**Kick-off: sampling drone for the forest crews**

Our crews take samples over rain forest that nobody can walk into. They need an aircraft that we can build and repair ourselves: a large six-rotor electric drone that carries a sampler under its belly, lets it go on command and shows the pilot what lies around it. Plan for 60 a year.

- Opposite rotor axes 1,600 mm apart, to suit our landing platforms.
- Payload 9.5 kg. Ready to fly with batteries, 15.5 kg, so that take-off stays within our permit's 25 kg.
- Hover for 15 minutes at full payload, and on no more than 2.7 kW at 25 kg. Full thrust at least 1.6 times the take-off weight.
- Supply 44.4 V from two of our standard packs (each 22.2 V, 22 Ah, 2.6 kg, 206 × 64 × 91 mm), changed without tools.
- The load hangs from a ring of 8 mm wire, 40 mm inside. On the ground it needs 250 mm of height under the hook.
- Clearings are rough. Keep the propellers at least 550 mm above the ground and the whole aircraft under 700 mm high. It must stand on a 20° slope and survive a touchdown at 1.5 m/s on hard ground, at 25 kg.
- For transport, the body must fit 800 × 800 × 700 mm, with no loose piece longer than 850 mm.
- The camera must look 130° to either side and from 20° above the horizon to straight down, and stay level up to 30° of bank.
- It will be caught in rain showers and live in constant damp.
- The crew must be able to stop all rotors from outside their ring, whatever the flight control does.

We have a small-series workshop for machining, sheet metal, welding, printing, plastics, woodwork and electronics, and outside foundries, moulders, forges, gear cutters and platers. Composite parts come only as catalogue items.

**Design reasoning**

**Lift, and how high the rotors stand**

Six rotors on a 1,600 mm circle stand 800 mm from their neighbours. At 25 kg each lifts 25 × 9.81 / 6 = 41 N. Hover power falls roughly as propeller diameter grows, so I want the largest that fits. A 740 mm propeller leaves 60 mm between tips, and I estimate 2.7 kW. A 610 mm one would need 2.7 × 740 / 610 = 3.3 kW, which fails the brief.

Flat outrunners, 87 mm across, drive the propellers directly. Each gives 2 N m continuously and 3.6 N m in bursts, for 82 N of full thrust. The two packs in series give 44.4 V and 977 Wh, and hover draws 61 A.

I point the nose between two arms, so the hull can run out past the arm roots at both ends. Level arms would put the lowest blade edge at 523 mm, under the required 550. Longer legs would cure that but raise the whole mass. I let each arm rise through a 20° bend instead. That lifts the pods by 82 mm and the blades to 605 mm. The price is that rain falling into an open pod runs down the arm toward its plug, so a silicone grommet closes the pod end.

**Arms that come off**

Folding arms would keep their wiring joined. But a side arm hinged at 305 mm and folded back reaches 547 mm aft, and with the nose at 365 mm the body is 912 mm long. The case allows 800. So the arms plug in. A spigot slides 60 mm into a socket, an M42 × 1 collar draws it home, and power and signal contacts meet inside. Clockwise and anticlockwise arms carry their keys on opposite sides, so an upright arm can't enter the wrong socket.

Full thrust puts 82 × 0.495 = 41 N m on the root. A 38 × 1 tube has a section modulus of 1,048 mm³, so it sees 39 MPa. Carbon would be lighter and stiffer, but a curved carbon arm is no catalogue item. I take 6061-T6, rolled to R880, which strains the outer fibre 19 / 880 = 2.2%. The dowels enter from the sides, where lift causes no bending stress.

The pod is glass-filled nylon, injection moulded over an aluminium liner that is bonded into the arm. A 4 mm aluminium plate carries the motor above and the speed controller below. The screws that hold it to the pod clamp steel sleeves, because nylon would creep under them.

**A metal frame inside a light skin**

Could the hull itself hold the arms? A 1.6 mm PC-ABS stub round the socket is about 13 times softer in bending than the arm it would hold. So the skin is left to shed rain and air and to hold the packs down. Two 2 mm aluminium rings, 44 mm apart, carry the load. Each socket sits in two milled saddles 32 mm apart. The moment at the outer saddle is 82 × 0.618 = 51 N m, so the pair reacts with 1.6 kN. The saddles are both bonded and screwed to the rings.

At 60 hulls a year I thermoform the two shells over raised tools. That asks for a seam at the widest line and no undercuts. The complicated pieces behind the skin, such as seam bands, bay rim and battery well, are printed in PA12.

**Wet packs above dry electronics**

The packs drop into an open bay under a plate with four captive thumb screws. The bay has no lid. Rain collects in a closed well, where ribs keep the packs off the floor, and leaves by two pipes through the belly.

The flight controller, regulators, radios, satellite and stop receivers and distribution board stand on an aluminium hatch in the belly, which also helps to cool them. To reach them, take off the landing gear (four M5) and eight M3; the hatch then comes down 70 mm on its plugged leads. The stop receiver's antenna slips out of the tail with it, and must be fed back in. Each arm needs only two power leads and one signal lead.

A solid-state main switch feeds all six drives. It closes only when a latching button under the belly is set, the control radio's separate kill output agrees and a stop receiver keeps its contact closed. Any one of them cuts the rotors, whatever the flight controller commands. The control radio draws its power through the flight controller and could fail with it. So the stop receiver has its own hand transmitter and takes 5 V straight from both regulators. Its antenna ends in the plastic tail, though the first 60 mm run close above the aluminium hatch. Its contact holds its state when link or power is lost, so that neither fault drops the aircraft.

**Ground, load and camera**

On a 20° slope, even with all the mass at blade height, the half track must exceed 630 × tan 20° = 229 mm. I set the skids 650 mm apart.

If the gear gives about 22 mm, a 1.5 m/s landing loads each foot with 25 × 1.5² / 0.022 / 4 = 640 N; I use 650 N. Foam and skid give 7 mm before the cast tees touch hard ground, and then the legs take it. An 18 × 2 leg sees 650 × 198 / 363 = 355 MPa. 6061 would yield, so the legs are 7075. The beams that join them carry 650 × 0.243 = 158 N m in a 15 × 14 mm web, or 343 MPa after its cross holes, so they are milled from 7075 too.

The load's ring hangs on a 6 mm steel pin in a clevis with a 10 mm gap. With friction of 0.5 at the ring and 0.15 at the lined bushes, pulling the pin takes 93 × 0.65 = 60 N, and about 66 N once its tip has left the far bush. The actuator gives 100 N. Its 19 mm stroke brings the tip 2 mm clear of the gap.

The camera turns in pan, roll and tilt on direct-drive motors rated 0.04 N m. Even 0.25 kg standing 20 mm off the pan axis, with the aircraft leaning 30°, needs only 0.025 N m. The tilt runs from 20 + 30 = 50° up to 90 + 30 = 120° down, because in a 30° bank a tilt of 25° up would end 5° under the horizon on the low side. Silicone dampers isolate it, and two nylon pins stop it from tearing out of them.

**Order of work**

Legs, release and gimbal go onto the belly plate. The frame is built on the bench and lowered into the lower shell, then come the well, the harness and the upper shell. The hatch follows, and the hull is bolted to its gear. Each arm is finished separately and plugged in. Propellers go on last, after the spin directions are checked.

**Against the brief**

- Rotor spacing: met, 1,600 mm.
- Mass and payload: missed. I estimate 17.4 kg plus 0.7 kg of cables, so 27.6 kg at take-off with 9.5 kg. Within the permit it carries 6.9 kg. This is the price of aluminium.
- Hover time: probably missed. At 27.6 kg it needs at least 3.1 kW, at which 80% of the packs' energy lasts 15 minutes, with nothing spare. Hover torque, 3.6 × 45 / 82 = 2.0 N m, sits right at the motors' rating.
- Hover power at 25 kg: estimated 2.7 kW, but probably missed. The shafts alone take 6 × 1.8 N m × 2π × 38 Hz = 2.6 kW, which leaves too little for losses in motors and controllers. I must find a propeller that needs less power for its thrust, then test it.
- Thrust: 492 N against 271 N is 1.8 on the drives' rating; to be confirmed on a stand.
- Packs: met. Supply is 44.4 V, and plugs and thumb screws need no tools.
- Load: met. The ring fits, and the clevis ends 290 mm above the ground.
- Heights: met, 605 mm under the blades and about 630 mm overall.
- Slope: met against tipping, up to 27° even with all the mass at blade height. The skids' grip on wet ground is to be tested.
- Hard landing: missed. I estimate that legs and beams hold to about 2 m/s, but the battery tray and the frame above them begin to take a set at about 1 m/s on hard ground.
- Transport: met. The body is 715 × 680 × 597 mm and the longest loose piece is a 740 mm propeller. Taking all six off means 24 screws, which is slow.
- Camera: the angles are met in level flight, with 150° to either side, 50° up and 120° down, but a front leg crosses the view between about 105° and 127° on each side, so that part is missed. In a bank, 40° of roll keeps the view ahead level. Straight to the low side of a 30° bank the line of sight rises 50°, and the hull begins at about 58°. Missed toward the rear of that side: 130° round, the sine of its rise is cos 20° × sin 130° × sin 30° + sin 20° × cos 30° = 0.66, so it rises 41°. The front leg beam, 76 mm higher and 142 mm away, begins at 28°, and the hull's edge, 116 mm higher and 150 mm away, at 38°. Both hide the view.
- Rain and constant damp: not shown, to be tested. Rotor and gimbal motors are unsealed, and the power board and the pods' light boards have no coating in the model. All need protection before release.
- Stopping the rotors: provided from outside the ring by two separate radio links, as long as one of them holds. The stop receiver needs nothing from the flight controller. Its reach, and the stop with the flight controller disabled, are to be tested.
- Repair: met only in part. Arms, gear and avionics unscrew, but the shells are bonded to each other and to the sockets, so a bent frame can't come out. A hull that opens again, or a way to cut and rebond it, has to be worked out before release.

One more weak spot: I estimate the arm's first bending mode at 24 to 28 Hz, under the slowest hover at about 32 Hz. The rotors cross it when they run up and in steep descents. I therefore buy balanced propellers and will measure the mode on the first aircraft. How the flight controller keeps the rotors from dwelling there is still to be worked out.

**Changes still to come**

The model that follows has none of these yet. All three hold up its release, as do the propeller, the protection against damp and the hull repair named above.

1. Hard landing: the gear must give 22 × 1.5 / 1 = 33 mm, so that the frame feels no more than at 1 m/s now. Drop tests must show how much thicker the skids' foam has to be, which makes the aircraft taller.
2. Camera: the view toward 130° on the low side of a bank must clear the front leg beam and the hull, and the view in level flight must clear the front legs. Whether the gimbal can hang lower or elsewhere, and still clear the ground and the load, has to be worked out.
3. Mass: 18.1 − 15.5 = 2.6 kg must go, and I see no cheap way. Will 6.9 kg of payload do, or shall I work out a dearer frame of catalogue carbon tube and sheet?

design.py (build123d, millimetres) builds the pieces and their assembly, and ends with product, the parts list, where each made piece names the folder of its shop programs. Its other words: bodies: what moves as one, the first standing still; joins: how the copies of a body hold; joints: a tree, each at 0 in the pose drawn; cables: drawn only; order: each copy with the way it comes from, and how far; show: about six seconds of the product at work; carries: the load of its use; yearly: how many are made in a year; spec: the ratings, loads, sizes and flows of such a product; drives: what moves each axis; tools: tool points with their payload; balances: it walks, flies, swims or balances. Part 1 of 3:

FILE: design.py
"""Six-rotor field drone. The nose points to +x; the skids stand on z = 0."""

import functools
import math

from build123d import *


# Layout
waist = 488  # height of the arm roots and of the seam between the shells
rotor_radius = 800
arm_angles = [30 + 60 * k for k in range(6)]
blade_angles = [113, 52, 134, 148, 146, 101]
clearance_hole = {2: 2.4, 2.5: 2.9, 3: 3.4, 4: 4.5, 5: 5.5}
lead_in = 0.5
edge_break = 0.3  # on the cut edges of belly plate and hatch
glue_gap = 0.1

wall, bond_line = 1.6, 0.14
belly = 341
hull_rows = [  # x, half width, keel, crown
    (-310, 5, 484, 494), (-305, 21, 472, 503), (-293, 40, 455, 512), (-268, 66, 428, 523), (-235, 91, 394, 536),
    (-195, 114, 354, 550), (-150, 128, 334, 562), (-90, 136, 330, 568), (0, 140, 330, 571), (100, 140, 330, 571),
    (185, 133, 334, 565), (235, 115, 350, 556), (280, 85, 392, 545), (318, 54, 431, 531), (345, 31, 461, 515),
    (360, 16, 477, 502), (365, 5, 485, 493)]
hull_section = [  # shares of the half width and of the depth or height, from the keel to the crown
    (0, -1), (0.3, -0.997), (0.57, -0.97), (0.73, -0.87), (0.84, -0.65), (0.925, -0.38), (0.978, -0.14), (1, 0),
    (0.975, 0.23), (0.925, 0.46), (0.81, 0.68), (0.61, 0.85), (0.33, 0.96), (0, 1)]
wing_rows = [  # y, leading edge, trailing edge, half thickness
    (70, 235, -205, 46), (100, 212, -182, 43), (130, 175, -148, 39), (155, 124, -110, 36), (185, 78, -74, 33),
    (215, 48, -48, 29), (242, 32, -32, 26), (264, 24, -24, 23), (282, 17, -17, 17)]
wing_blend, stub_blend = 10, 5
stub_root, stub_end = 195, 294
stub_root_d, stub_d = 52, 43.4
post_y, post_foot, post_boss_d, post_flare_d = 243, 527, 27, 46
bay_x, bay_length, bay_width, bay_corner = 27, 306, 172, 40
rim_ledge, rim_lap, rim_thick, skirt_z = 6, 10, 2.5, 530
lug_x, lug_y, lug_d, lug_top, lug_high, lug_hole = 115, 77, 10, 550, 11, 9.6
fin_rows = [(522, -204, 30, 14), (545, -217, 28, 13), (570, -230, 27, 13), (592, -241, 26, 13)]  # z, x, half chord, half thickness
fin_wall, cap_thick, cap_screw_x = 2, 5, 17
fin_port_x, fin_port_d = -208, 10
band_lap, band_thick, nose_band_x, tail_band_x, wing_band_ys = 12, 1.5, 252, -232, (145, 250)
hatch_x, hatch_size, hatch_corner, hatch_lap, hatch_gap, hatch_pitch = 20, (354, 140), 25, 10, 0.5, 102
gimbal_port, coax_port, release_port, belly_port_d = (176, 0), (-137, 0), (0, 50), 14  # cable ways
drains, drain_d, spacer_hole = [(67, 0), (-111, 31)], 5, 11

deck_thick, deck_inner, deck_outer = 2, 122, 152
deck_notch, deck_ear, deck_gusset, gusset_blend = (19, 24), 7, 31, 10
saddle_radii, saddle_thick, saddle_width, saddle_high, saddle_pitch, saddle_bore = (150, 182), 8, 56, 44, 46, 40.1
bulkhead_apothem, bulkhead_length, tab_length, tab_pitch = 140, 92, 16, 52
pillar_x, pillar_y, pillar_d, pillar_length, pillar_hole = 85, 82, 10, 100, 18
tray_thick, tray_lip, bend_radius = 1.5, 16, 1.5
tray_windows, tray_window_width = [(-85, 12), (58, 82)], 100  # from x to x
clinch_hole, lead_port_d = 4.2, 8  # for self-clinching nuts and standoffs M3, and for the small grommet
keel_outline = [(207, 50), (190, 76), (100, 90), (-85, 89), (-150, 75), (-166, 50)]
keel_top = belly + wall + tray_thick
tray_z = keel_top + pillar_length
lower_deck_z = waist - saddle_high / 2 - deck_thick
upper_deck_z = waist + saddle_high / 2
tray_spacer_length = lower_deck_z - tray_z - tray_thick
retainer_d, retainer_thick, retainer_leg, retainer_knee, retainer_rise, retainer_slope = 110, 3, 16, 95, 10, 25
retainer_pad = (22, 100, 25)
knob_d, knob_high, knob_neck, knob_thread = 16, 9.5, 6, 6  # captive thumb screws M4

# Packs and their well
battery_size, strap_size, strap_loop = (206, 64, 91), (20, 1), 17
foam_size, foam_x, foam_z = (6, 40, 20), 75, 30
well_wall, well_corner, well_play, shelf_z, upstand_top = 1.5, 6, 1, 518, 538
rib_size, rib_pitch, divider_high = (4, 3), 40, 20
pipe_x, pipe_y, pipe_d, pipe_wall, pipe_hole, pipe_end, pipe_seat, spout_d = -45, 78, 8, 1, 8.4, 338, 8, 10.6
inlet_x, inlet_y, plinth_size, plinth_top, plinth_foot = 162, 27, (24, 108, 8), 522, 6
inlet_size, inlet_pitch, inlet_pole = (16, 33), 43, 8  # anti-spark connectors with 8 mm contacts
battery_y = (battery_size[1] + rib_size[0]) / 2
well_size = (battery_size[0] + 2 * foam_size[0], 2 * battery_y + battery_size[1] + 2 * foam_size[0])
well_z = tray_z + tray_thick
battery_z = well_z + well_wall + rib_size[1]

# Main fuse and main switch under the tray: x, width, length between the ears, height
fuse_x, fuse_box, fuse_pitch = 97, (22, 50, 24), 30
switch_x, switch_box, switch_pitch, boot_d, boot_high = 35, (40, 60, 14), 36, 16, 13

# Avionics on the hatch: x, y, length, width, height
board_x, board_size, board_pitch, board_thick, standoff_length = 67, (110, 112), (100, 102), 2, 8
controller_box = (-35, 0, 74, 46, 24)
regulator_box, regulator_spots = (44, 24, 13), [(-41, 42), (-41, -42), (155, -26)]
radio_box, radio_spots = (52, 34, 14), [(-111, 31), (-111, -31)]
receiver_box, receiver_spot = (44, 30, 12), (155, 29)
stop_x, stop_box = -88, (26, 20, 10)  # the stop receiver, stuck to the hatch between the radios
stop_top = belly + wall + stop_box[2]
button_spot, button_d, button_body = (-116, 0), 12, 20
ear, ear_thick, pad_thick = 4, 2, 3
outlet_spots = [(x, y) for y in (48, -48) for x in (18, -2, -22)]  # XT60, to the arms
feed_spots = [(-46, 19), (-46, -19), (-46, 0), (-46, -38)]  # XT30: three to the regulators, the last from the main switch
supply_x, supply_hole, supply_high, monitor_spot = 44, 8.4, 30, (49, -41)
outlet_size, outlet_pitch, outlet_hole = (16, 8, 26), 7.2, 4.5  # XT60
feed_size, feed_pitch, feed_hole = (5.2, 10.2, 20), 5, 2.7  # XT30

# Arm coupling
socket_root, socket_mouth, socket_d, socket_stock_bore, socket_bore, socket_relief = 145, 305, 40, 36, 37, 37.2
thread_d, thread_pitch, thread_length = 42, 1, 10
spigot_length, spigot_tail, spigot_bore, spigot_play = 60, 50, 32, 0.05
flange_d, flange_thick = 40.6, 2.5
seal_at, seal_groove_d, seal_groove_width = 20, 34.5, 2.1  # for an O-ring 34 x 1.5
key_d, key_at, key_length, key_slot, key_hole = 3, 9, 8, 3.1, 2.98  # the key finds its slot before the plug's pins enter
undercut_d, undercut_at, undercut_width, undercut_ramp = 37.6, 10, 2, 1  # the O-ring passes clear of the end of the key's slot
key_web, key_web_bore = 10, 24
root_pin_at, tip_pin_at, pin_slip = 15, 15, 3.05  # dowels that clock spigot and pod, from the ends of the arm tube
plug_flange, plug_length, plug_gap, receptacle_length, keyway = 2, 14, 1, 14, (3.1, 7)
power_pin_d, power_pitch, signal_pin_d, signal_pitch, signal_y, contact_length = 5, 14, 1.5, 3.5, 9, 8
collar_d, collar_grip, collar_lip = 49, 9, 6.5

arm_d, arm_wall, arm_bend_at, arm_bend_radius, arm_bend, arm_tip = 38, 1, 375, 880, 20, 36
arm_root = socket_mouth + flange_thick
pod_d, pod_foot_d, pod_high, pod_wall, pod_round, pod_top = 104, 102, 56, 2, 9, 594
neck_root, neck_root_d = 4, 48
liner_d, liner_bore, liner_collar, liner_tail, liner_x, liner_lean = 35, 32, 2, 36, -45.5, 1
liner_grooves, liner_groove_width, liner_groove_d = (12, 38), 2, 34
power_lead_d, signal_lead_d = 4.3, 2.6
arm_grommet_thick, arm_grommet_at, arm_grommet_squeeze = 3, 6, 0.6
pod_mouth_d, tower_radius, tower_d, tower_cap, draft = 76, 44, 9.6, 4, 0.6
tower_blend, boss_blend = 1.2, 0.5  # inside corners of the pod
limiter_d, limiter_flange = 4.5, (6, 0.8)
cover_d, cover_thick, cover_screw_radius, cover_angles = 75.4, 2, 34, (0, 120, 240)
light_d, light_pitch, light_post, light_thick = 40, 30, 6, 1.6
mount_d, mount_thick, mount_sink, mount_arm, mount_reach = 52, 4, 10, 10, 48.5
motor_d, motor_high, motor_bolt_circle, motor_shaft_d = 87, 29, 40, 12
esc_size, esc_pitch, esc_foot = (56, 32), 64, 3

# Propeller 740 x 240, a bought carbon laminate
blade_rows = [  # radius, chord, thickness, blade angle, middle of the chord ahead of the axis
    (0, 30, 6, 0, 0), (24, 31, 6, 3, 0), (50, 45, 6, 15, -1), (85, 68, 5.6, 20, -5), (120, 77, 5, 17.5, -7),
    (170, 74, 4.2, 13, -6), (230, 64, 3.4, 9.5, -4), (290, 51, 2.7, 7.5, -2), (335, 39, 2.1, 6.5, -1), (360, 30, 1.7, 6, -2),
    (370, 22, 1.4, 6, -4)]
airfoil = [(0, 0), (0, 0.6), (0.1, 1.25), (0.35, 1.25), (0.6, 0.85), (0.85, 0.5), (0.99, 0.35), (1, 0)]  # control points: share of chord, of thickness
camber, tip_rise = 0.04, 7
hub_d, hub_thick, pilot_d, pilot_play, hub_bolt_circle = 35, 7, 10, 0.03, 23
clamp_d, clamp_thick = 34, 3

plate_top, plate_thick = 336, 2
plate_outline = [(236, 38), (170, 44), (105, 100), (-105, 100), (-160, 58), (-202, 54)]
plate_under = plate_top - plate_thick
beam_width, beam_depth, beam_web, beam_screw_y = 24, 14, 15, 94
leg_d, leg_wall, leg_y, leg_drop, leg_bend_radius, leg_seat = 18, 2, 104, 12, 275, 26
leg_first, leg_slope, leg_toe_in, leg_foot_x = 38, 22, 4, 108
skid_y, skid_d, skid_wall, skid_length = 325, 10, 1.5, 700
sleeve_d, sleeve_bore, sleeve_length = 30, 9.7, 155
tee_length, tee_barrel, tee_high, tee_d, tee_floor, tee_screw_x, tee_screw_high = 40, 16, 32, 24, 13, 15.5, 23
whip_x, whip_y, whip_length, whip_splay, whip_nut = -190, 42, 205, 16, 12
sma_d, sma_length, sma_hole, sma_nut = 6.35, 11, 6.5, 1.6  # SMA, 1/4-36

# Gimbal
pan_x, ball_x, ball_z, ball_d, ball_flat, ball_wall = 198, 217, 234, 70, 28, 2
damper_pitch, damper_high, damper_hole, damper_lip, gimbal_plate_size = 50, 16, 7, 1.5, 66
drop_pin_d, drop_neck_d, drop_head_d, drop_travel = 3, 4.2, 10, 3  # anti-drop pins through two dampers
drop_washer, drop_clip = (3.2, 9, 0.8), (2.3, 6, 0.6)  # bore, outside and thickness to ISO 7093 and DIN 6799
drum_d, drum_high, drum_room_d, drum_room, drum_floor, drum_screw_radius = 54, 38, 43, 18, 3, 24.25
servo_d, servo_length, servo_bore, servo_pitch = 32, 16, 6, 12  # direct-drive gimbal motors
servo_socket, servo_socket_hole = (-11, 0), 6  # in the motor's mounting face
pan_arm_width, pan_arm_thick, pan_arm_radius, pan_arm_nose = 24, 5, 6.5, 23.5
drum_port_d, drum_port_z, service_cap, breather_cap = 6, -13, (16, 13), (14, 5)
pan_stop, pan_stop_radius, pan_finger = 155, 19.5, 20  # each stop lies 5 degrees beyond its axis's range
horn_y, horn_size, horn_top = 18, (5, 9), 1  # the horns stop the roll at 45 degrees
tilt_stops, peg_d, peg_radius, peg_angle = (-125, 55), 4, 12, 45
yoke_thick, yoke_back, yoke_high, yoke_gap, yoke_play, yoke_groove = 5, 40, 26, 4, 1, 5
camera_size, camera_screw_x, window_d, window_x = (34, 19, 19), 11, 20, 30
ball_screws, ball_face = [(-12, 25), (-12, -25)], 32.8
idler_seat = (9.05, 4)  # the bearing is bonded in
idler_d, idler_chamfer, journal_d, journal_length = 5, 0.3, 3.97, 5  # the journal slips into the bore of a bearing 684
pan_arm_knee, pan_arm_slope = 20, 40
gimbal_lead_x, plate_port_x = 184, 180
gimbal_plate_z = plate_under - damper_high - plate_thick
pan_face = gimbal_plate_z - drum_room - drum_floor - servo_length
roll_face = ball_x - yoke_back - yoke_thick
tilt_face = ball_flat + yoke_gap

# Cargo release
clevis_size, clevis_gap, clevis_cheek, clevis_base = (22, 48, 44), 10, 6, 8
bolt_d, bolt_drop, bolt_length, bolt_stroke, bolt_hole, bolt_bush_d = 6, 25, 40, 19, 9, 8
clevis_screw_x, clevis_screw_y = 7, 19
actuator_y, actuator_size, actuator_screw_x, actuator_screw_ys, actuator_drop = 48, (22, 52, 24), 15, (56, 92), 8

along_x, along_y, upside_down = Rot(0, 90, 0), Rot(-90, 0, 0), Rot(180, 0, 0)
on_base = (Align.CENTER, Align.CENTER, Align.MIN)
under_top = (Align.CENTER, Align.CENTER, Align.MAX)


def polar(radius, angle):
    return radius * math.cos(math.radians(angle)), radius * math.sin(math.radians(angle))


def corners(x, y):
    return [(x, y), (-x, y), (-x, -y), (x, -y)]


def outline(points, plane=Plane.XY):
    """A face with straight sides."""
    return plane * Face(Wire.make_polygon(points))


def half_section(points):
    """The (radius, z) outline of a round piece, to be revolved about Z."""
    return outline(points, Plane.XZ)


# ---- Hull ----


def even(rows, count):
    """Rows at even steps, on curves that pass through the given rows and never overshoot them."""
    steps = [math.dist(a, b) for a, b in zip(rows, rows[1:])]
    rates = [[(v - u) / h for u, v in zip(a, b)] for a, b, h in zip(rows, rows[1:], steps)]
    slopes = [rates[0], *([2 * p * q / (p + q) if p * q > 0 else 0 for p, q in zip(a, b)] for a, b in zip(rates, rates[1:])), rates[-1]]
    out = []
    for i in range(count):
        s, k = i * sum(steps) / (count - 1), 0
        while k < len(steps) - 1 and s > steps[k]:
            s, k = s - steps[k], k + 1
        t, h = s / steps[k], steps[k]
        out.append([(1 + 2 * t) * (1 - t) ** 2 * a + t * (1 - t) ** 2 * h * p + t * t * (3 - 2 * t) * b + t * t * (t - 1) * h * q
                    for a, b, p, q in zip(rows[k], rows[k + 1], slopes[k], slopes[k + 1])])
    return out


def skin(rings, inset, axis):
    """A smooth solid through rings of points that stand along axis, drawn in by inset square to its surface."""
    wires, last = [], len(rings) - 1
    for i, ring in enumerate(rings):
        before, after = rings[max(i - 1, 0)], rings[min(i + 1, last)]
        inward = [(b - a).cross(ring[(j + 1) % len(ring)] - ring[j - 1]).normalized() for j, (a, b) in enumerate(zip(before, after))]
        if i in (0, last):
            inward = [n - axis * (n - inward[0]).dot(axis) for n in inward]
        points = [p + n * inset for p, n in zip(ring, inward)]
        wires.append(Wire([Edge.make_spline(points, periodic=True, parameters=list(range(len(ring) + 1)))]))
    return Solid.make_loft(wires)


@functools.cache
def fuselage(inset=0):
    section = hull_section + [(-u, v) for u, v in hull_section[-2:0:-1]]
    rings = [[Vector(x, half * u, waist + v * (crown - waist if v > 0 else waist - keel)) for u, v in section]
             for x, half, keel, crown in even(hull_rows, 36)]
    return skin(rings, inset, Vector(1, 0, 0))


@functools.cache
def wing(side, inset=0):
    circle = [polar(1, 90 - 15 * side * k) for k in range(24)]
    rings = [[Vector((front + rear + (front - rear) * u) / 2, side * y, waist + thick * v) for u, v in circle]
             for y, front, rear, thick in even(wing_rows, 16)]
    return skin(rings, inset, Vector(0, 1, 0))


@functools.cache
def hull(inset=0, stub_extra=0):
    """Fuselage, wings, arm stubs and antenna bosses as one solid; with an inset, the room inside."""
    r, end = stub_d / 2 - inset, stub_end + stub_extra
    with BuildPart() as stub:
        with BuildSketch(Plane.XZ):
            with BuildLine():
                Polyline((stub_root, stub_root_d / 2 - inset), (stub_root, 0), (end, 0), (end, r), (stub_end - 20, r))
                TangentArc((stub_end - 20, r), (stub_root, stub_root_d / 2 - inset), tangent=(-1, 0))
            make_face()
        revolve(axis=Axis.X)
    with BuildPart() as boss:
        Cone(post_flare_d / 2 - inset, post_boss_d / 2 - inset, post_foot - inset - waist - 2, align=on_base)
        fillet(boss.edges().sort_by(Axis.Z)[-1], 2.6 - inset)
    with BuildPart() as body:
        add(fuselage(inset))
        add([wing(1, inset), wing(-1, inset)])
        fillet([e for e in body.edges() if e.length > 500 and 90 < abs((e @ 0.5).Y) < 140], wing_blend + inset)
        add([Pos(0, 0, waist) * Rot(0, 0, angle) * stub.part for angle in arm_angles if angle % 90])
        fillet([e for e in body.edges().filter_by(GeomType.BSPLINE) if 100 < e.length < 200 and 90 < abs((e @ 0.5).Y) < 140], stub_blend + inset)
        with Locations([Plane((0, side * stub_root, waist), (1, 0, 1), (0, side, 0)) for side in (1, -1)]):
            Cylinder(r, end - stub_root, align=on_base)
        add([Pos(0, y, waist + 2) * boss.part for y in (post_y, -post_y)])
        split(bisect_by=Plane.XY.offset(belly + inset))
    return body.part


def half_shell(way):
    """The shell above (1) or below (-1) the bond line."""
    with BuildPart() as shell:
        add(hull().split(Plane.XY.offset(waist + way * bond_line / 2), Keep.TOP if way > 0 else Keep.BOTTOM))
        add(hull(wall, wall), mode=Mode.SUBTRACT)
    return shell.part


def bay(grow=0):
    return Pos(bay_x, 0, upper_deck_z) * RectangleRounded(bay_length + 2 * grow, bay_width + 2 * grow, bay_corner + grow)


def make_upper_shell():
    half, opening = half_shell(1), bay()
    with BuildPart() as shell:
        add(half)
        extrude(opening, amount=80, mode=Mode.SUBTRACT)
        with Locations((0, post_y, post_foot), (0, -post_y, post_foot)):
            Hole(sma_hole / 2, 2 * wall)
        with Locations((fin_port_x, 0, lug_top)):
            Hole(fin_port_d / 2, 20)
    return shell.part


def hatch_outline(grow=0):
    return Pos(hatch_x, 0) * RectangleRounded(hatch_size[0] + 2 * grow, hatch_size[1] + 2 * grow, hatch_corner + grow)


pipe_spots = [(pipe_x, pipe_y), (pipe_x, -pipe_y)]


def make_lower_shell():
    half, opening = half_shell(-1), Pos(0, 0, belly) * hatch_outline(hatch_gap)
    with BuildPart() as shell:
        add(half)
        extrude(opening, amount=2 * wall, both=True, mode=Mode.SUBTRACT)
        with Locations(Plane.XY.offset(belly + wall)):
            with Locations(corners(pillar_x, pillar_y)):
                Hole(spacer_hole / 2, 2 * wall)
            with Locations(pipe_spots):
                Hole(pipe_hole / 2, 2 * wall)
    return shell.part


def seam_band(form, xs, ys):
    """A strip behind the seam, between xs and ys. It is bonded into the lower shell, and guides and laps the upper one."""
    outside, inside = form(wall + glue_gap), form(wall + glue_gap + band_thick)
    with BuildPart() as band:
        with Locations((sum(xs) / 2, sum(ys) / 2, waist)):
            Box(abs(xs[1] - xs[0]), abs(ys[1] - ys[0]), 2 * band_lap)
        add(outside, mode=Mode.INTERSECT)
        add(inside, mode=Mode.SUBTRACT)
    return band.part


def make_nose_band():
    return seam_band(fuselage, (nose_band_x, rotor_radius), (-post_y, post_y))


def make_tail_band():
    return seam_band(fuselage, (tail_band_x, -rotor_radius), (-post_y, post_y))


def make_front_band():
    return seam_band(functools.partial(wing, 1), (socket_d / 2, nose_band_x), wing_band_ys)


def make_rear_band():
    return seam_band(functools.partial(wing, 1), (-socket_d / 2, tail_band_x), wing_band_ys)


bay_lugs = [(bay_x + x, y) for x, y in corners(lug_x, lug_y)]


def make_bay_rim():
    """The ledge that is bonded under the edge of the bay. Its skirt leads rain into the well, and its four lugs carry the retainer."""
    outer, inner, room = bay(rim_lap), bay(-rim_ledge), fuselage(wall + glue_gap)
    skirt, recess = Pos(0, 0, skirt_z - upper_deck_z) * (bay(well_wall - rim_ledge) - inner), retainer_leg / 2 + 3
    with BuildSketch() as lugs:
        with Locations(bay_lugs):
            Circle(recess + well_wall)
        add(Pos(0, 0, -upper_deck_z) * inner, mode=Mode.SUBTRACT)
        with Locations([(x, y + math.copysign(3, y)) for x, y in bay_lugs]):
            SlotOverall(lug_d + 6, lug_d, rotation=90)
    with BuildPart() as rim:
        extrude(outer - inner, amount=70)
        add(Pos(0, 0, -rim_thick) * room, mode=Mode.SUBTRACT)
        extrude(skirt, amount=50)
        extrude(Pos(0, 0, lug_top - lug_high) * lugs.sketch, amount=30)
        add(room, mode=Mode.INTERSECT)
        with Locations([(x, y, lug_top) for x, y in bay_lugs]):
            Cylinder(recess, 20, align=on_base, mode=Mode.SUBTRACT)
            Hole(2.5, lug_hole)
    return rim.part


def make_fin():
    top, top_x = fin_rows[-1][:2]
    with BuildPart() as fin:
        for inset, mode in ((0, Mode.ADD), (fin_wall, Mode.SUBTRACT)):
            for z, x, chord, thick in fin_rows:
                with BuildSketch(Plane((x, 0, z))):
                    Ellipse(chord - inset, thick - inset)
            loft(mode=mode)
        with BuildSketch(Plane((top_x + 2, 0, top))):
            Ellipse(fin_rows[-1][2] - 3, fin_rows[-1][3] - 1.5)
            with Locations((-2, 0)):
                RectangleRounded(24, 17, 3, mode=Mode.SUBTRACT)
        extrude(amount=-7)
        add(fuselage(-glue_gap), mode=Mode.SUBTRACT)
        with Locations((top_x + cap_screw_x, 0, top), (top_x - cap_screw_x, 0, top)):
            Hole(0.875, 6)
    return fin.part


def make_fin_cap():
    with BuildPart() as cap:
        with BuildSketch():
            Ellipse(fin_rows[-1][2] + 3, fin_rows[-1][3] + 3)
        extrude(amount=cap_thick)
        fillet(cap.edges().sort_by(Axis.Z)[-1], 2)
        with Locations((cap_screw_x, 0, cap_thick), (-cap_screw_x, 0, cap_thick)):
            CounterBoreHole(1.25, 2.4, cap_thick - 2)
    return cap.part


# ---- Propeller ----


def blade_sections(hand):
    """Upper and lower edge of each section from tip to tip; hand 1 turns anticlockwise, -1 clockwise."""
    rows = even(blade_rows, 19)
    sections = []
    for side, (r, chord, thick, angle, ahead) in [(-1, row) for row in rows[:0:-1]] + [(1, row) for row in rows]:
        width, rise = polar(chord, angle)
        share = r / blade_rows[-1][0]
        arch, lift = camber * chord * min(4 * share, 1, 8 * (1 - share)), tip_rise * share ** 2
        even_out = max(1 - r / blade_rows[2][0], 0) / 2  # toward the hub, nose and tail grow alike
        faces = []
        for face in (1, -1):
            points = []
            for (s, t), (s_back, t_back) in zip(airfoil, airfoil[::-1]):
                s, t = s + even_out * (1 - s_back - s), t + even_out * (t_back - t)
                points.append(Vector(side * r, side * hand * (ahead + width * (0.5 - s)), lift + rise * (0.5 - s) + 4 * arch * s * (1 - s) + face * t * thick / 2))
            faces.append(Edge.make_bezier(*points[::side * hand * face]))
        sections.append(faces)
    return sections


def make_propeller(hand):
    blades = Solid.make_loft([Wire(edges) for edges in blade_sections(hand)])
    with BuildPart() as propeller:
        Cylinder(hub_d / 2, hub_thick)
        add(blades)
        Hole((pilot_d + pilot_play) / 2)
        with PolarLocations(hub_bolt_circle / 2, 4, 45):
            Hole(clearance_hole[3] / 2)
    return propeller.part


def make_propeller_cw():
    return make_propeller(-1)


def make_propeller_ccw():
    return make_propeller(1)


def make_clamp_plate():
    with BuildPart() as plate:
        Cylinder(clamp_d / 2, clamp_thick, align=on_base)
        Hole(pilot_d / 2 + 0.2)
        with PolarLocations(hub_bolt_circle / 2, 4, 45):
            Hole(clearance_hole[3] / 2)
    return plate.part


# ---- Frame ----


def saddle_screw_spots():
    return [Rot(0, 0, angle) * Pos(r, y) for angle in arm_angles for r in saddle_radii for y in (saddle_pitch / 2, -saddle_pitch / 2)]


def make_deck():
    """The six-sided ring of both decks: a lobe under each socket, a cable notch before it, and a gusset to each pillar that runs out into the notch."""
    gusset = [(0, -deck_ear), (deck_gusset, -deck_ear), (-deck_ear, deck_gusset), (-deck_ear, 0)]
    gussets = [outline([(u * (pillar_x + x), v * (pillar_y + y)) for x, y in gusset[::u * v]]) for u, v in corners(1, 1)]
    first, last = saddle_radii[0] - saddle_thick / 2, saddle_radii[1] + saddle_thick / 2 + 1
    with BuildSketch() as plan:
        RegularPolygon(deck_outer, 6, major_radius=False, rotation=arm_angles[0])
        with PolarLocations((first + last) / 2, 6, arm_angles[0]):
            Rectangle(last - first, saddle_width)
        fillet([v for v in plan.vertices() if Vector(v).length < last], 20)
        fillet([v for v in plan.vertices() if Vector(v).length > last], 4)
        RegularPolygon(deck_inner, 6, major_radius=False, rotation=arm_angles[0], mode=Mode.SUBTRACT)
        add(gussets)
        fillet([v for v in plan.vertices() if math.isclose(abs(v.X), pillar_x - deck_ear) and abs(v.Y) > pillar_y + deck_ear], gusset_blend)
        with Locations(corners(pillar_x, pillar_y)):
            Circle(deck_ear)
            Circle(clearance_hole[5] / 2, mode=Mode.SUBTRACT)
        with PolarLocations(deck_inner, 6, arm_angles[0]):
            RectangleRounded(2 * deck_notch[0], deck_notch[1], 4, mode=Mode.SUBTRACT)
        with PolarLocations(sum(saddle_radii) / 2 + 2, 6, arm_angles[0]):
            SlotOverall(34, 16, rotation=90, mode=Mode.SUBTRACT)
        with Locations(saddle_screw_spots()):
            Circle(clearance_hole[3] / 2, mode=Mode.SUBTRACT)
        with PolarLocations(bulkhead_apothem, 6), GridLocations(0, tab_pitch, 1, 2):
            Rectangle(deck_thick + 0.2, tab_length + 0.2, mode=Mode.SUBTRACT)
    with BuildPart() as deck:
        extrude(plan.sketch, amount=deck_thick)
    return deck.part


def make_bulkhead():
    with BuildPart() as bulkhead:
        with BuildSketch():
            Rectangle(bulkhead_length, saddle_high)
            with GridLocations(tab_pitch, 0, 2, 1):
                Rectangle(tab_length, saddle_high + 2 * deck_thick)
            with GridLocations(bulkhead_length / 2 - 2, 0, 2, 1):
                SlotOverall(34, 28, mode=Mode.SUBTRACT)
        extrude(amount=deck_thick)
    return bulkhead.part


def make_saddle():
    """The hole in its side takes the dowel that clocks and stops the socket."""
    with BuildPart() as saddle:
        with BuildSketch():
            RectangleRounded(saddle_width, saddle_high, 1.5)
        extrude(amount=saddle_thick)
        Hole(saddle_bore / 2)
        chamfer([e for e in saddle.edges().filter_by(GeomType.CIRCLE) if e.is_closed], lead_in)
        for side in (1, -1):
            with Locations(Plane((0, side * saddle_high / 2, saddle_thick / 2), (1, 0, 0), (0, side, 0))), GridLocations(saddle_pitch, 0, 2, 1):
                Hole(1.5, 10)
        with Locations(Plane((-saddle_width / 2, 0, saddle_thick / 2), z_dir=(-1, 0, 0))):
            Hole(key_hole / 2, saddle_width / 2)
    return saddle.part


def make_pillar():
    with BuildPart() as pillar:
        Cylinder(pillar_d / 2, pillar_length, align=on_base)
        chamfer(pillar.edges().filter_by(GeomType.CIRCLE), lead_in)
        with Locations(Pos(0, 0, pillar_length), upside_down):
            Hole(2.5, pillar_hole)
    return pillar.part


def spacer(length):
    with BuildPart() as tube:
        Cylinder(pillar_d / 2, length, align=on_base)
        Hole(clearance_hole[5] / 2)
    return tube.part


def make_tray_spacer():
    return spacer(tray_spacer_length)


def make_deck_spacer():
    return spacer(saddle_high)


def make_belly_spacer():
    """It passes through the shell, so that the bolt clamps metal only."""
    return spacer(belly + wall - plate_top)


def ear_spots(x, y, length, way=(1, 0)):
    """The two screws of a cased unit."""
    return [(x + end * way[0] * (length / 2 + ear), y + end * way[1] * (length / 2 + ear)) for end in (1, -1)]


# The tray's floor ends where its two lips begin to bend up; each lip: direction, distance, length.
tray_floor = (well_size[0] / 2 + well_wall + well_play - bend_radius, well_size[1] / 2)
tray_lips = [(angle, tray_floor[0], 120) for angle in (0, 180)]
tray_standoffs = ear_spots(fuse_x, 0, fuse_box[1], (0, 1)) + ear_spots(switch_x, 0, switch_box[1], (0, 1))


def tray_floor_sketch():
    with BuildSketch() as floor:
        RectangleRounded(2 * tray_floor[0], 2 * tray_floor[1], 8)
        with Locations(corners(pillar_x, pillar_y - 6)):
            SlotOverall(28, 16, rotation=90)
        with Locations(corners(pillar_x, pillar_y)):
            Circle(clearance_hole[5] / 2, mode=Mode.SUBTRACT)
        with Locations(tray_standoffs):
            Circle(clinch_hole / 2, mode=Mode.SUBTRACT)
        for rear, front in tray_windows:
            with Locations(((rear + front) / 2, 0)):
                RectangleRounded(front - rear, tray_window_width, 10, mode=Mode.SUBTRACT)
        for angle, distance, length in tray_lips:
            with Locations(Rot(0, 0, angle) * Pos(distance, 0)), GridLocations(0, length + 2, 1, 2):
                SlotOverall(6, 2, mode=Mode.SUBTRACT)
    return floor.sketch


def make_battery_tray():
    floor = tray_floor_sketch()
    with BuildPart() as tray:
        extrude(floor, amount=tray_thick)
        for angle, distance, length in tray_lips:
            with BuildSketch(Plane(polar(distance, angle), polar(1, angle), polar(1, angle - 90))) as lip:
                Rectangle(bend_radius + tray_thick, tray_lip, align=Align.MIN)
                fillet(lip.vertices().group_by(Axis.X)[-1].sort_by(Axis.Y)[0], bend_radius + tray_thick)
                with Locations((-bend_radius - 1, tray_thick)):
                    RectangleRounded(2 * bend_radius + 1, 2 * tray_lip, bend_radius, align=Align.MIN, mode=Mode.SUBTRACT)
            extrude(amount=length / 2, both=True)
    return tray.part


inlet_spots = [(inlet_x, inlet_y), (inlet_x, -inlet_y)]
inlet_screw_spots = [(x, y + end * inlet_pitch / 2) for x, y in inlet_spots for end in (1, -1)]


def make_battery_well():
    """It shuts the open bay off from the electrics: a pocket for the packs, a shelf whose edge rises behind the rim's skirt,
    and two spouts that drain both, by pipes through the belly. Ribs lift the packs off the wet floor."""
    edge = well_wall - rim_ledge + well_play
    shelf, floor = (Pos(0, 0, shelf_z - upper_deck_z) * bay(grow) for grow in (edge + well_wall, edge))
    floor_z, foot_z, rib_length = well_z + well_wall, upper_deck_z + deck_thick + glue_gap, battery_size[0] / 2 - strap_size[0]
    with BuildPart() as well:
        with BuildSketch(Plane.XY.offset(well_z)):
            RectangleRounded(well_size[0] + 2 * well_wall, well_size[1] + 2 * well_wall, well_corner + well_wall)
        extrude(amount=shelf_z - well_z)
        chamfer(well.edges().group_by(Axis.Z)[0], lead_in)
        extrude(shelf, amount=upstand_top - shelf_z)
        extrude(Pos(0, 0, well_wall) * floor, amount=upstand_top - shelf_z, mode=Mode.SUBTRACT)
        with BuildSketch(Plane((inlet_x, 0, plinth_top))):
            RectangleRounded(*plinth_size[:2], 4)
        extrude(amount=-plinth_size[2])
        with Locations((deck_outer - plinth_foot / 2, 0, foot_z)):  # the upper deck takes the push and pull of the plugs
            Box(plinth_foot, plinth_size[1] - 8, shelf_z - foot_z, align=on_base)
        with Locations((pipe_x, 0, well_z)):  # webs join the spouts to the pocket and wall in the drain channel
            Box(spout_d, 2 * pipe_y, shelf_z - well_z, align=on_base)
        with Locations([Pos(x, y, well_z - pipe_seat) * upside_down for x, y in pipe_spots]):
            Cylinder(spout_d / 2, shelf_z - well_z + pipe_seat, align=under_top)
            CounterBoreHole((pipe_d - pipe_wall) / 2, pipe_d / 2 + 2 * glue_gap, pipe_seat, shelf_z + well_wall - well_z + pipe_seat)
        with BuildSketch(Plane.XY.offset(floor_z)):
            RectangleRounded(*well_size, well_corner)
        extrude(amount=upstand_top - floor_z, mode=Mode.SUBTRACT)
        with Locations((pipe_x, 0, floor_z)):
            Box(pipe_d - 2 * pipe_wall, 2 * pipe_y, 8, align=on_base, mode=Mode.SUBTRACT)
        with Locations((0, 0, floor_z)), GridLocations(rib_length + 1.5 * strap_size[0], 0, 2, 1):
            Box(rib_length, rib_size[0], divider_high, align=on_base)
            with GridLocations(0, 2 * battery_y, 1, 2), GridLocations(0, rib_pitch, 1, 2):
                Box(rib_length, *rib_size, align=on_base)
        with Locations(Plane.XY.offset(plinth_top)):
            with Locations(inlet_spots):
                Box(inlet_size[0] + 0.6, inlet_size[1] + 0.6, plinth_size[2], align=under_top, mode=Mode.SUBTRACT)
            with Locations(inlet_screw_spots):
                Hole(2, 6.5)
    return well.part


def standoff_spots():
    """Clinch standoffs: four under the distribution board, two under each cased unit."""
    units = [(spot, regulator_box) for spot in regulator_spots] + [(spot, radio_box) for spot in radio_spots] + [(receiver_spot, receiver_box)]
    return [(board_x + x, y) for x, y in corners(board_pitch[0] / 2, board_pitch[1] / 2)] + [hole for spot, box in units for hole in ear_spots(*spot, box[0])]


def both_sides(half):
    return half + [(x, -y) for x, y in half[::-1]]


hatch_screws = both_sides([(hatch_x + (k - 1.5) * hatch_pitch, (hatch_size[1] - hatch_lap) / 2) for k in range(4)])
belly_ports = [gimbal_port, coax_port, release_port]


def make_keel_plate():
    """The frame that is bonded into the belly: the pillars stand on it, and the hatch is screwed under it."""
    opening = hatch_outline(-hatch_lap)
    with BuildPart() as keel:
        with BuildSketch() as plan:
            Polygon(*both_sides(keel_outline), align=None)
            fillet(plan.vertices(), 8)
            add(opening, mode=Mode.SUBTRACT)
        extrude(amount=tray_thick)
        for spots, d in ((corners(pillar_x, pillar_y), clearance_hole[5]), (pipe_spots, pipe_hole), (hatch_screws, clinch_hole)):
            with Locations(spots):
                Hole(d / 2)
    return keel.part


def make_hatch():
    """It carries all the avionics and cools them. With the landing gear off it comes down on the slack of its plugged leads."""
    plan = hatch_outline()
    with BuildPart() as hatch:
        extrude(plan, amount=tray_thick)
        for spots, d in ((hatch_screws, clearance_hole[3]), (belly_ports, belly_port_d), (standoff_spots(), clinch_hole),
                         (drains, drain_d), ([button_spot], button_d + 0.2)):
            with Locations(spots):
                Hole(d / 2)
    return hatch.part


retainer_reach = math.hypot(lug_x, lug_y)
retainer_angles = [math.degrees(math.atan2(y, x)) for x, y in corners(lug_x, lug_y)]


def retainer_middle():
    with BuildSketch() as middle:
        Circle(retainer_d / 2)
        Circle(9, mode=Mode.SUBTRACT)
        with PolarLocations(33, 6):
            Circle(13, mode=Mode.SUBTRACT)
    return middle.sketch


def make_retainer():
    """The four-legged plate that holds the batteries down; z = 0 is the underside of its middle."""
    ankle = retainer_knee + retainer_rise / math.tan(math.radians(retainer_slope))
    shift = retainer_thick * math.tan(math.radians(retainer_slope / 2))
    under = [(retainer_d / 2 - 5, 0), (retainer_knee, 0), (ankle, -retainer_rise), (retainer_reach, -retainer_rise)]
    over = [(x + shift * (k in (1, 2)), z + retainer_thick) for k, (x, z) in enumerate(under)]
    with BuildPart() as leg:
        with BuildSketch(Plane.XZ) as side:
            Polygon(*under, *over[::-1], align=None)
            for corner, radius in ((under[1], 1), (over[2], 1), (over[1], 2), (under[2], 2)):
                fillet(side.vertices().sort_by_distance(corner)[0], radius * retainer_thick)
        extrude(amount=retainer_leg / 2, both=True)
        with Locations((retainer_reach, 0, -retainer_rise)):
            Cylinder(retainer_leg / 2, retainer_thick, align=on_base)
            Hole(2)  # M4, which keeps the thumb screw captive
    middle = retainer_middle()
    with BuildPart() as retainer:
        extrude(middle, amount=retainer_thick)
        add([Rot(0, 0, angle) * leg.part for angle in retainer_angles])
    return retainer.part


def make_retainer_pad():
    with BuildPart() as pad:
        with BuildSketch():
            RectangleRounded(*retainer_pad[:2], 5)
        extrude(amount=retainer_pad[2])
    return pad.part


def make_power_board():
    with BuildPart() as board:
        with BuildSketch():
            RectangleRounded(*board_size, 4)
        extrude(amount=board_thick)
        with GridLocations(*board_pitch, 2, 2):
            Hole(1.6)
        with Locations(outlet_spots), GridLocations(outlet_pitch, 0, 2, 1):
            Hole(outlet_hole / 2)
        with Locations(feed_spots), GridLocations(0, feed_pitch, 1, 2):
            Hole(feed_hole / 2)
        with Locations((supply_x, 0)), GridLocations(0, 2 * inlet_pole, 1, 2):
            Hole(supply_hole / 2)
    return board.part


# ---- Arm ----

socket_length = socket_mouth - socket_root
receptacle_at = spigot_length + plug_flange + plug_gap  # only the spigot's flange seats; the connector's halves stay apart
socket_pin_at = saddle_radii[0] - socket_root
receptacle_pin_at, plug_pin_at = receptacle_at + receptacle_length / 2, spigot_length - plug_length / 2


def make_socket():
    """z = 0 is the inner end. The head carries M42 x 1 and the slot for the arm's key; the slot in line with it ends on the saddle's dowel."""
    r, head, bore, relief, top = socket_d / 2, thread_d / 2, socket_bore / 2, socket_relief / 2, socket_length
    near, far = top - undercut_at, top - undercut_at - undercut_width
    section = half_section([
        (relief + lead_in, 0), (r - lead_in, 0), (r, lead_in), (r, top - thread_length), (head, top - thread_length),
        (head, top - 0.8), (head - 0.8, top), (bore + lead_in, top), (bore, top - 1.5),
        (bore, near + undercut_ramp), (undercut_d / 2, near), (undercut_d / 2, far), (bore, far - undercut_ramp),
        (bore, top / 2), (relief, top / 2), (relief, 1.5)])
    with BuildPart() as socket:
        revolve(section)
        for z, length in ((top, key_at + key_slot / 2 + 0.5), (0, socket_pin_at + key_d / 2)):
            with BuildSketch(Plane((-head - 1, 0, z), (0, 0, 1), (1, 0, 0))):
                SlotOverall(2 * length, key_slot)
            extrude(amount=6, mode=Mode.SUBTRACT)
        with Locations(Plane((0, -r, top - receptacle_pin_at), z_dir=(0, -1, 0))):
            Hole(key_hole / 2, key_length)
    return socket.part


spigot_d = socket_bore - spigot_play
spigot_tail_d = arm_d - 2 * arm_wall - 2 * bond_line
key_web_slope = (spigot_bore - key_web_bore) / 2


def dowel_planes(d, z):
    """Where two opposite dowels enter a round piece; z points out of the metal."""
    return [Plane((side * d / 2, 0, z), z_dir=(side, 0, 0)) for side in (1, -1)]


def make_spigot():
    """z = 0 is the face that meets the socket's mouth; the tail is bonded into the arm, and a web inside holds the key."""
    nose, tail, end = spigot_d / 2, spigot_tail_d / 2, flange_thick + spigot_tail
    near, far = key_web / 2 - key_at, -key_web / 2 - key_at
    section = half_section([
        (spigot_bore / 2, -spigot_length), (nose - 1, -spigot_length), (nose, 1 - spigot_length), (nose, -seal_at - seal_groove_width / 2),
        (seal_groove_d / 2, -seal_at - seal_groove_width / 2), (seal_groove_d / 2, seal_groove_width / 2 - seal_at), (nose, seal_groove_width / 2 - seal_at),
        (nose, 0), (flange_d / 2, 0), (flange_d / 2, flange_thick), (tail, flange_thick), (tail, end - lead_in), (tail - lead_in, end), (spigot_bore / 2, end),
        (spigot_bore / 2, near + key_web_slope), (key_web_bore / 2, near), (key_web_bore / 2, far), (spigot_bore / 2, far - key_web_slope)])
    with BuildPart() as spigot:
        revolve(section)
        with Locations(Plane((-nose, 0, -key_at), z_dir=(-1, 0, 0)), Plane((0, -nose, -plug_pin_at), z_dir=(0, -1, 0)),
                       *dowel_planes(spigot_tail_d, flange_thick + root_pin_at)):
            Hole(key_hole / 2, key_length)
    return spigot.part


collar_length = collar_grip + flange_thick + collar_lip
lock_screw_at = collar_length - collar_lip / 2 - 0.25


def make_collar():
    """z = 0 is the face toward the hull; M42 x 1 inside, and a lip that bears on the spigot's flange."""
    r, thread, lip, seat = collar_d / 2, thread_d / 2, arm_d / 2 + 0.2, collar_grip + flange_thick
    section = half_section([
        (thread + 0.3, 0), (r - 1, 0), (r, 1), (r, collar_length - 1), (r - 1, collar_length), (lip, collar_length), (lip, seat),
        (thread + 0.2, seat), (thread + 0.2, seat - 3), (thread, seat - 3), (thread, 0.3)])
    with BuildPart() as collar:
        revolve(section)
        with Locations(Plane((0, -r, lock_screw_at), z_dir=(0, -1, 0))):
            Hole(1.5, 7)
    return collar.part


arm_first = arm_bend_at - arm_root
arm_end = (arm_bend_at + polar(arm_bend_radius, arm_bend)[1] + polar(arm_tip, arm_bend)[0],
           arm_bend_radius - polar(arm_bend_radius, arm_bend)[0] + polar(arm_tip, arm_bend)[1])  # radius, and height over the waist


def bent_tube(d, thick, first, radius, angle, last):
    """A tube that starts along X and bends toward Z."""
    with BuildPart() as tube:
        with BuildLine(Plane.XZ):
            straight = Line((0, 0), (first, 0))
            bend = JernArc(straight @ 1, straight % 1, radius, angle)
            PolarLine(bend @ 1, last, angle)
        with BuildSketch(Plane.YZ):
            Circle(d / 2)
            Circle(d / 2 - thick, mode=Mode.SUBTRACT)
        sweep()
    return tube.part


arm_pin_spots = [(root_pin_at, 0), (arm_end[0] - arm_root - polar(tip_pin_at, arm_bend)[0], arm_end[1] - polar(tip_pin_at, arm_bend)[1])]  # x, z


def make_arm_tube():
    """The dowel holes at both ends are reamed in one jig, square to the plane of the bend."""
    bent = bent_tube(arm_d, arm_wall, arm_first, arm_bend_radius, arm_bend, arm_tip)
    with BuildPart() as tube:
        add(bent)
        with Locations(Plane.XZ), Locations(arm_pin_spots):
            Hole(pin_slip / 2)
    return tube.part


# In the pod, z = 0 is the rim, on the rotor's axis. The neck points to -x; its plane lies where the liner opens into the pod.
liner_reach = (liner_x + rotor_radius - arm_end[0]) / polar(1, arm_bend)[0]
neck_length = liner_reach - liner_collar
pod_parting = waist + arm_end[1] - pod_top + polar(liner_reach, arm_bend)[1]
neck_plane = Plane(Pos(liner_x, 0, pod_parting) * Rot(0, -90 - arm_bend, 0))
liner_end = Plane(Rot(0, arm_bend - liner_lean, 0))
tower_top = -mount_sink - mount_thick


def flared(d, length):
    """The radius of a drafted face so far along the pull."""
    return d / 2 + length * math.tan(math.radians(draft))


def liner(bore):
    r, floor, tail, end = liner_d / 2, liner_groove_d / 2, spigot_tail_d / 2, liner_reach + liner_tail
    grooves = [point for z in liner_grooves for point in ((r, z), (floor, z), (floor, z + liner_groove_width), (r, z + liner_groove_width))]
    section = [(bore / 2, -r), (r, -r), *grooves, (r, neck_length), (arm_d / 2, neck_length), (arm_d / 2, liner_reach),
               (tail, liner_reach), (tail, end - lead_in), (tail - lead_in, end), (bore / 2, end)]
    with BuildPart() as tube:
        with BuildSketch(Plane.XZ) as side:
            Polygon(*section, align=None)
            fillet(side.vertices().sort_by_distance((r, neck_length))[0], 0.4)
        revolve()
        split(bisect_by=liner_end)
    return tube.part


liner_pin_planes = [Plane(Rot(0, 0, 90) * plane.location) for plane in dowel_planes(spigot_tail_d, liner_reach + tip_pin_at)]


def make_pod_liner():
    """The pod is moulded over its grooved and knurled end; its tail is dowelled and bonded into the arm."""
    tube = liner(liner_bore)
    with BuildPart() as sleeve:
        add(tube)
        with Locations(liner_pin_planes):
            Hole(key_hole / 2, key_length)
    return sleeve.part


def make_arm_grommet():
    """It shuts the liner's mouth against the rain that falls into the pod, and carries the arm's three leads."""
    with BuildPart() as disc:
        Cylinder((liner_bore + arm_grommet_squeeze) / 2, arm_grommet_thick, align=on_base)
        Hole(signal_lead_d / 2)
        with GridLocations(0, power_pitch, 1, 2):
            Hole(power_lead_d / 2)
    return disc.part


def pod_drum(inset=0):
    """Its outside is widest on the parting line; its inside opens toward the rim."""
    rim = (flared(pod_d, pod_parting) - inset, 0)
    wall_line = [rim] if inset else [(pod_d / 2, pod_parting), rim]
    with BuildPart() as drum:
        with BuildSketch(Plane.XZ) as side:
            Polygon((0, 0), (0, inset - pod_high), (pod_foot_d / 2 - inset, inset - pod_high), *wall_line, align=None)
            fillet(side.vertices().group_by(Axis.Y)[0].sort_by(Axis.X)[-1], pod_round - inset)
        revolve()
    return drum.part


def pod_neck():
    with BuildPart() as neck:
        with BuildSketch(Plane.XZ):
            with BuildLine():
                Polyline((neck_root_d / 2, -neck_root), (0, -neck_root), (0, neck_length), (arm_d / 2, neck_length))
                TangentArc((arm_d / 2, neck_length), (neck_root_d / 2, -neck_root), tangent=(0, -1))
            make_face()
        revolve()
    return neck_plane * neck.part


def pod_room():
    """The pod's hollow; four towers for the motor plate and three bosses for the cover stand in it, blended into its wall."""
    with BuildPart() as room:
        add(pod_drum(pod_wall))
        split(bisect_by=Plane(neck_plane.location * liner_end.location), keep=Keep.BOTTOM)
        with BuildSketch(Plane.XY.offset(tower_top)):
            with PolarLocations(tower_radius + 5, 4, 45):
                SlotCenterToCenter(10, tower_d)
        extrude(amount=pod_high, dir=(0, 0, -1), taper=-draft, mode=Mode.SUBTRACT)
        fillet(room.edges(Select.NEW), tower_blend)
        with BuildSketch(Plane.XY.offset(pod_wall - pod_high)):
            with Locations([Rot(0, 0, angle) * Pos(cover_screw_radius + 3.5, 0) for angle in cover_angles]):
                SlotOverall(14, 7)
        extrude(amount=pod_wall, mode=Mode.SUBTRACT)
        fillet(room.edges(Select.NEW), boss_blend)
        with Locations([(*polar(cover_screw_radius, angle), pod_wall - pod_high) for angle in cover_angles]):
            Cone(3.1, 2.9, 9, align=on_base, mode=Mode.SUBTRACT)
    return room.part


def pod_openings():
    """All that opens downward: the mouth for the cover, its screws' holes, and the wells in the towers."""
    well = pod_high + tower_top - tower_cap
    with BuildPart() as openings:
        with Locations((0, 0, -pod_high)):
            Cylinder(pod_mouth_d / 2, cover_thick, align=on_base)
            with Locations([polar(cover_screw_radius, angle) for angle in cover_angles]):
                Cylinder(1.15, pod_wall + 9, align=on_base)
            with PolarLocations(tower_radius, 4, 45):
                Cone(flared(6.2, well), 3.1, well, align=on_base)
                Cylinder(limiter_d / 2, well + tower_cap, align=on_base)
    return openings.part


def make_pod():
    outside, hollows = [pod_drum(), pod_neck()], [pod_room(), neck_plane * liner(0), pod_openings()]
    with BuildPart() as pod:
        add(outside)
        for hollow in hollows:
            add(hollow, mode=Mode.SUBTRACT)
    return pod.part


def make_motor_plate():
    with BuildPart() as plate:
        with BuildSketch():
            Circle(mount_d / 2)
            for angle in (45, 135):
                SlotOverall(2 * mount_reach, mount_arm, rotation=angle)
            SlotCenterToCenter(esc_pitch, 9, rotation=90)
            Circle(11, mode=Mode.SUBTRACT)
        extrude(amount=mount_thick)
        with PolarLocations(motor_bolt_circle / 2, 4, 45):
            Hole(clearance_hole[4] / 2)
        with PolarLocations(tower_radius, 4, 45):
            Hole(1.5)
        with GridLocations(0, esc_pitch, 1, 2):
            Hole(1.5)
    return plate.part


def make_pod_cover():
    """The light shines through it, and the controller's cooling air leaves by its slots."""
    with BuildPart() as cover:
        Cylinder(cover_d / 2, cover_thick, align=on_base)
        with GridLocations(0, light_pitch, 1, 2):
            Cylinder(2.75, cover_thick + light_post, align=on_base)
            with Locations((0, 0, cover_thick + light_post)):
                Hole(0.875, light_post)
        with Locations([polar(cover_screw_radius, angle) for angle in cover_angles]):
            Hole(1.6)
        with BuildSketch():
            with Locations([Rot(0, 0, angle + 60 + 18 * k) * Pos(28.5, 0) for angle in cover_angles for k in range(-2, 3)]):
                SlotOverall(12, 3)
        extrude(amount=cover_thick, mode=Mode.SUBTRACT)
    return cover.part


light_top = cover_thick + light_post + light_thick


def make_light_board():
    with BuildPart() as board:
        Cylinder(light_d / 2, light_thick, align=on_base)
        with GridLocations(0, light_pitch, 1, 2):
            Hole(1.2)
    return board.part


# ---- Landing gear ----

leg_top = Vector(pillar_x, leg_y, plate_under - leg_drop)
leg_foot = Vector(leg_foot_x, skid_y, sleeve_d / 2)
leg_heading = Vector(*polar(polar(1, leg_slope)[0], 90 + leg_toe_in), -polar(1, leg_slope)[1])
leg_ahead = (leg_foot - leg_top).dot(leg_heading)
leg_aside = leg_foot - leg_top - leg_heading * leg_ahead
leg_tangent = math.sqrt((leg_ahead - leg_first) ** 2 + (leg_bend_radius - leg_aside.length) ** 2 - leg_bend_radius ** 2)
leg_bend = math.degrees(math.atan2(leg_ahead - leg_first, leg_bend_radius - leg_aside.length) - math.atan2(leg_tangent, leg_bend_radius))
leg_landing = leg_heading * polar(1, leg_bend)[0] + leg_aside.normalized() * polar(1, leg_bend)[1]
tee_lean = math.degrees(math.asin(leg_landing.X))
tee_branch = Plane((0, 0, 0), z_dir=(-leg_landing.X, 0, polar(1, tee_lean)[0]), x_dir=(polar(1, tee_lean)[0], 0, leg_landing.X))


def make_leg():
    return bent_tube(leg_d, leg_wall, leg_first, leg_bend_radius, leg_bend, leg_tangent - tee_floor)

def make_skid():
    with BuildPart() as skid:
        Cylinder(skid_d / 2, skid_length)
        Hole(skid_d / 2 - skid_wall)
    return skid.part


def make_sleeve():
    with BuildPart() as sleeve:
        Cylinder(sleeve_d / 2, sleeve_length)
        Hole(sleeve_bore / 2)
    return sleeve.part


def tee_casting():
    """The skid runs along X; the branch leans toward the aircraft's middle."""
    branch = half_section([(0, 0), (tee_barrel / 2 - 2, 0), (tee_d / 2, tee_floor - 2), (tee_d / 2, tee_high - 1), (tee_d / 2 - 1, tee_high), (0, tee_high)])
    with BuildPart() as tee:
        Cylinder(tee_barrel / 2, tee_length, rotation=(0, 90, 0))
        chamfer(tee.edges().filter_by(GeomType.CIRCLE), 1)
        revolve(tee_branch * branch, Axis((0, 0, 0), tee_branch.z_dir))
    return tee.part


# Set screws of a tee: where each one enters; its z points out of the metal.
tee_screw_planes = [Plane((tee_screw_x, 0, tee_barrel / 2)), Plane(tee_branch.location * Pos(-tee_d / 2, 0, tee_screw_high) * Rot(0, -90, 0))]


def make_tee():
    casting = tee_casting()
    with BuildPart() as tee:
        add(casting)
        Cylinder(skid_d / 2 + 0.05, tee_length, rotation=(0, 90, 0), mode=Mode.SUBTRACT)
        with Locations(tee_branch.offset(tee_floor)):
            Cylinder(leg_d / 2 + glue_gap, tee_high, align=on_base, mode=Mode.SUBTRACT)
        with Locations(tee_screw_planes):
            Hole(1.5, 4.5)
    return tee.part


def beam_outline():
    """Side view of the beam that carries a pair of legs: x across the aircraft, y = 0 on its top."""
    along, up = Vector(*polar(1, -leg_slope)), Vector(*polar(1, 90 - leg_slope))
    start, above, below = Vector(leg_y, -leg_drop), leg_d / 2 + 2.5, leg_d / 2 + 4
    shoulder = start + up * above
    half = [shoulder + along * (-shoulder.Y / along.Y), shoulder + along * leg_seat, start - up * below + along * leg_seat,
            start - up * below - along * 4, Vector(pillar_y + 9, -beam_depth)]
    with BuildSketch() as side:
        Polygon(*half, *[(-p.X, p.Y) for p in half[::-1]], align=None)
        fillet([side.vertices().sort_by_distance((end * p.X, p.Y))[0] for p in half[-1:] for end in (1, -1)], 6)
        fillet([side.vertices().sort_by_distance((end * p.X, p.Y))[0] for p in half[:-1] for end in (1, -1)], 1.5)
    return side.sketch


def beam_seats():
    """For each leg: the floor of its bore, z along the leg, and where its set screw enters. The beam's z points away from the aircraft's middle."""
    seats = []
    for side in (1, -1):
        axis = Vector(side * leg_heading.Y, leg_heading.Z, leg_heading.X)
        floor = Plane((side * leg_y, -leg_drop, 0), z_dir=axis)
        down = Vector(0, 0, side).cross(axis).normalized() * -1
        seats.append((floor, Plane(floor.origin + axis * (leg_seat / 2) + down * (leg_d / 2 + 4), z_dir=down)))
    return seats


beam_web_length = 2 * (pillar_y - 12)
beam_web_holes = [(x, -beam_depth / 2) for x in (-56, 0, 56)]  # they hold it on the mill


def make_leg_beam():
    side = beam_outline()
    with BuildPart() as beam:
        extrude(side, amount=beam_width / 2, both=True)
        with Locations((0, -beam_depth / 2, beam_width / 2 + beam_web / 2), (0, -beam_depth / 2, -beam_width / 2 - beam_web / 2)):
            Box(beam_web_length, 2 * beam_depth, beam_width, mode=Mode.SUBTRACT)
        with Locations(beam_web_holes):
            Hole(clearance_hole[5] / 2)
        for floor, screw in beam_seats():
            with Locations(floor):
                Cylinder(leg_d / 2 + glue_gap, leg_seat + 3, align=on_base, mode=Mode.SUBTRACT)
            with Locations(screw):
                Hole(1.5, 5)
        with Locations(Plane.XZ):
            with GridLocations(2 * pillar_y, 0, 2, 1):
                Hole(clearance_hole[5] / 2)
            with GridLocations(2 * beam_screw_y, 0, 2, 1):
                Hole(2, 11)
    return beam.part


def damper_spots():
    return corners(damper_pitch / 2, damper_pitch / 2)


clevis_screws = corners(clevis_screw_x, clevis_screw_y)
actuator_screws = [(side * actuator_screw_x, y) for y in actuator_screw_ys for side in (1, -1)]


def make_belly_plate():
    with BuildPart() as plate:
        with BuildSketch() as plan:
            Polygon(*both_sides(plate_outline), align=None)
            fillet(plan.vertices(), 8)
            with Locations(corners(45, 54)):
                RectangleRounded(46, 54, 10, mode=Mode.SUBTRACT)
            with Locations((132, 0)):
                RectangleRounded(44, 60, 10, mode=Mode.SUBTRACT)
            with Locations(button_spot):
                RectangleRounded(28, 90, 10, mode=Mode.SUBTRACT)
        extrude(amount=plate_thick)
        for spots, d in ((corners(pillar_x, pillar_y), clearance_hole[5]), (corners(pillar_x, beam_screw_y), clearance_hole[4]),
                         ([(plate_port_x, 0), release_port], belly_port_d), ([(pan_x + x, y) for x, y in damper_spots()], damper_hole),
                         ([(whip_x, whip_y), (whip_x, -whip_y)], sma_hole), (clevis_screws + actuator_screws, clinch_hole)):
            with Locations(spots):
                Hole(d / 2)
    return plate.part


# ---- Cargo release ----


def clevis_outline():
    """Seen from the nose; y = 0 on the belly plate. The cheeks open downward to lead the load's ring in."""
    half, drop, inner = clevis_size[1] / 2, clevis_size[2], clevis_gap / 2
    points = [(half, 0), (half, -clevis_base), (inner + clevis_cheek, -clevis_base), (inner + clevis_cheek, -drop),
              (inner + clevis_cheek - 2, -drop), (inner, 12 - drop), (inner, -clevis_base)]
    with BuildSketch() as front:
        Polygon(*points, *[(-x, y) for x, y in points[::-1]], align=None)
        fillet([v for v in front.vertices() if abs(v.Y + clevis_base) < 0.1 and abs(v.X) < half - 1], 4.2)
    return front.sketch


def make_clevis():
    front = clevis_outline()
    with BuildPart() as clevis:
        extrude(front, amount=clevis_size[0] / 2, both=True)
        with Locations(Plane.YZ), Locations((-bolt_drop, 0)):
            Hole(bolt_bush_d / 2)
        with Locations(Plane.XZ), GridLocations(2 * clevis_screw_y, 2 * clevis_screw_x, 2, 2):
            Hole(clearance_hole[3] / 2)
    return clevis.part


bolt_tail = actuator_y - bolt_stroke - 1


def make_release_pin():
    """z = 0 is the end that screws onto the actuator's rod."""
    with BuildPart() as pin:
        Cylinder(bolt_d / 2, bolt_length, align=on_base)
        chamfer(pin.edges().sort_by(Axis.Z)[-1], 1)
        Hole(1.5, bolt_hole)
    return pin.part


# ---- Gimbal ----


def servo_screw_spots():
    return corners(servo_pitch / 2, servo_pitch / 2)


def make_gimbal_plate():
    with BuildPart() as plate:
        with BuildSketch():
            RectangleRounded(gimbal_plate_size, gimbal_plate_size, 8)
        extrude(amount=plate_thick)
        with Locations(damper_spots()):
            Hole(damper_hole / 2)
        with PolarLocations(drum_screw_radius, 4):
            Hole(clearance_hole[2.5] / 2)
        with PolarLocations(servo_pitch, 2, 90):
            Hole(clearance_hole[2.5] / 2)
        with Locations((gimbal_lead_x - pan_x, 0)):
            Hole(lead_port_d / 2)
    return plate.part


pan_stop_spots = [polar(pan_stop_radius, side * (pan_stop + 2 * math.degrees(math.asin(key_d / 2 / pan_stop_radius)))) for side in (1, -1)]
drum_ports = dowel_planes(drum_d, drum_port_z)


def make_pan_drum():
    """z = 0 is the top; the controller lies above its floor, the pan motor and two stop pins hang below."""
    r, room, floor = drum_d / 2, drum_room_d / 2, -drum_room - drum_floor
    section = half_section([
        (room, 0), (room, -drum_room), (servo_bore / 2, -drum_room), (servo_bore / 2, floor), (r - 2, floor), (r - 2, -drum_high),
        (r - lead_in, -drum_high), (r, lead_in - drum_high), (r, -lead_in), (r - lead_in, 0)])
    with BuildPart() as drum:
        revolve(section)
        with PolarLocations(drum_screw_radius, 4):
            Hole(1.25, 8)
        with Locations(servo_screw_spots()):
            Hole(clearance_hole[2.5] / 2)
        with Locations(servo_socket):
            Hole(servo_socket_hole / 2)
        with Locations(pan_stop_spots):
            Hole(key_hole / 2)
        with Locations(drum_ports):
            Hole(drum_port_d / 2, r - room + 1)
    return drum.part


pan_arm_front = roll_face - servo_length - pan_x
pan_arm_drop = pan_face - ball_z
pan_arm_port = Plane((-(pan_arm_knee - pan_arm_front + pan_arm_thick) / 2,
                      (pan_arm_knee + pan_arm_front - pan_arm_thick) / 2 * math.tan(math.radians(pan_arm_slope)), 0), z_dir=polar(1, 90 + pan_arm_slope))
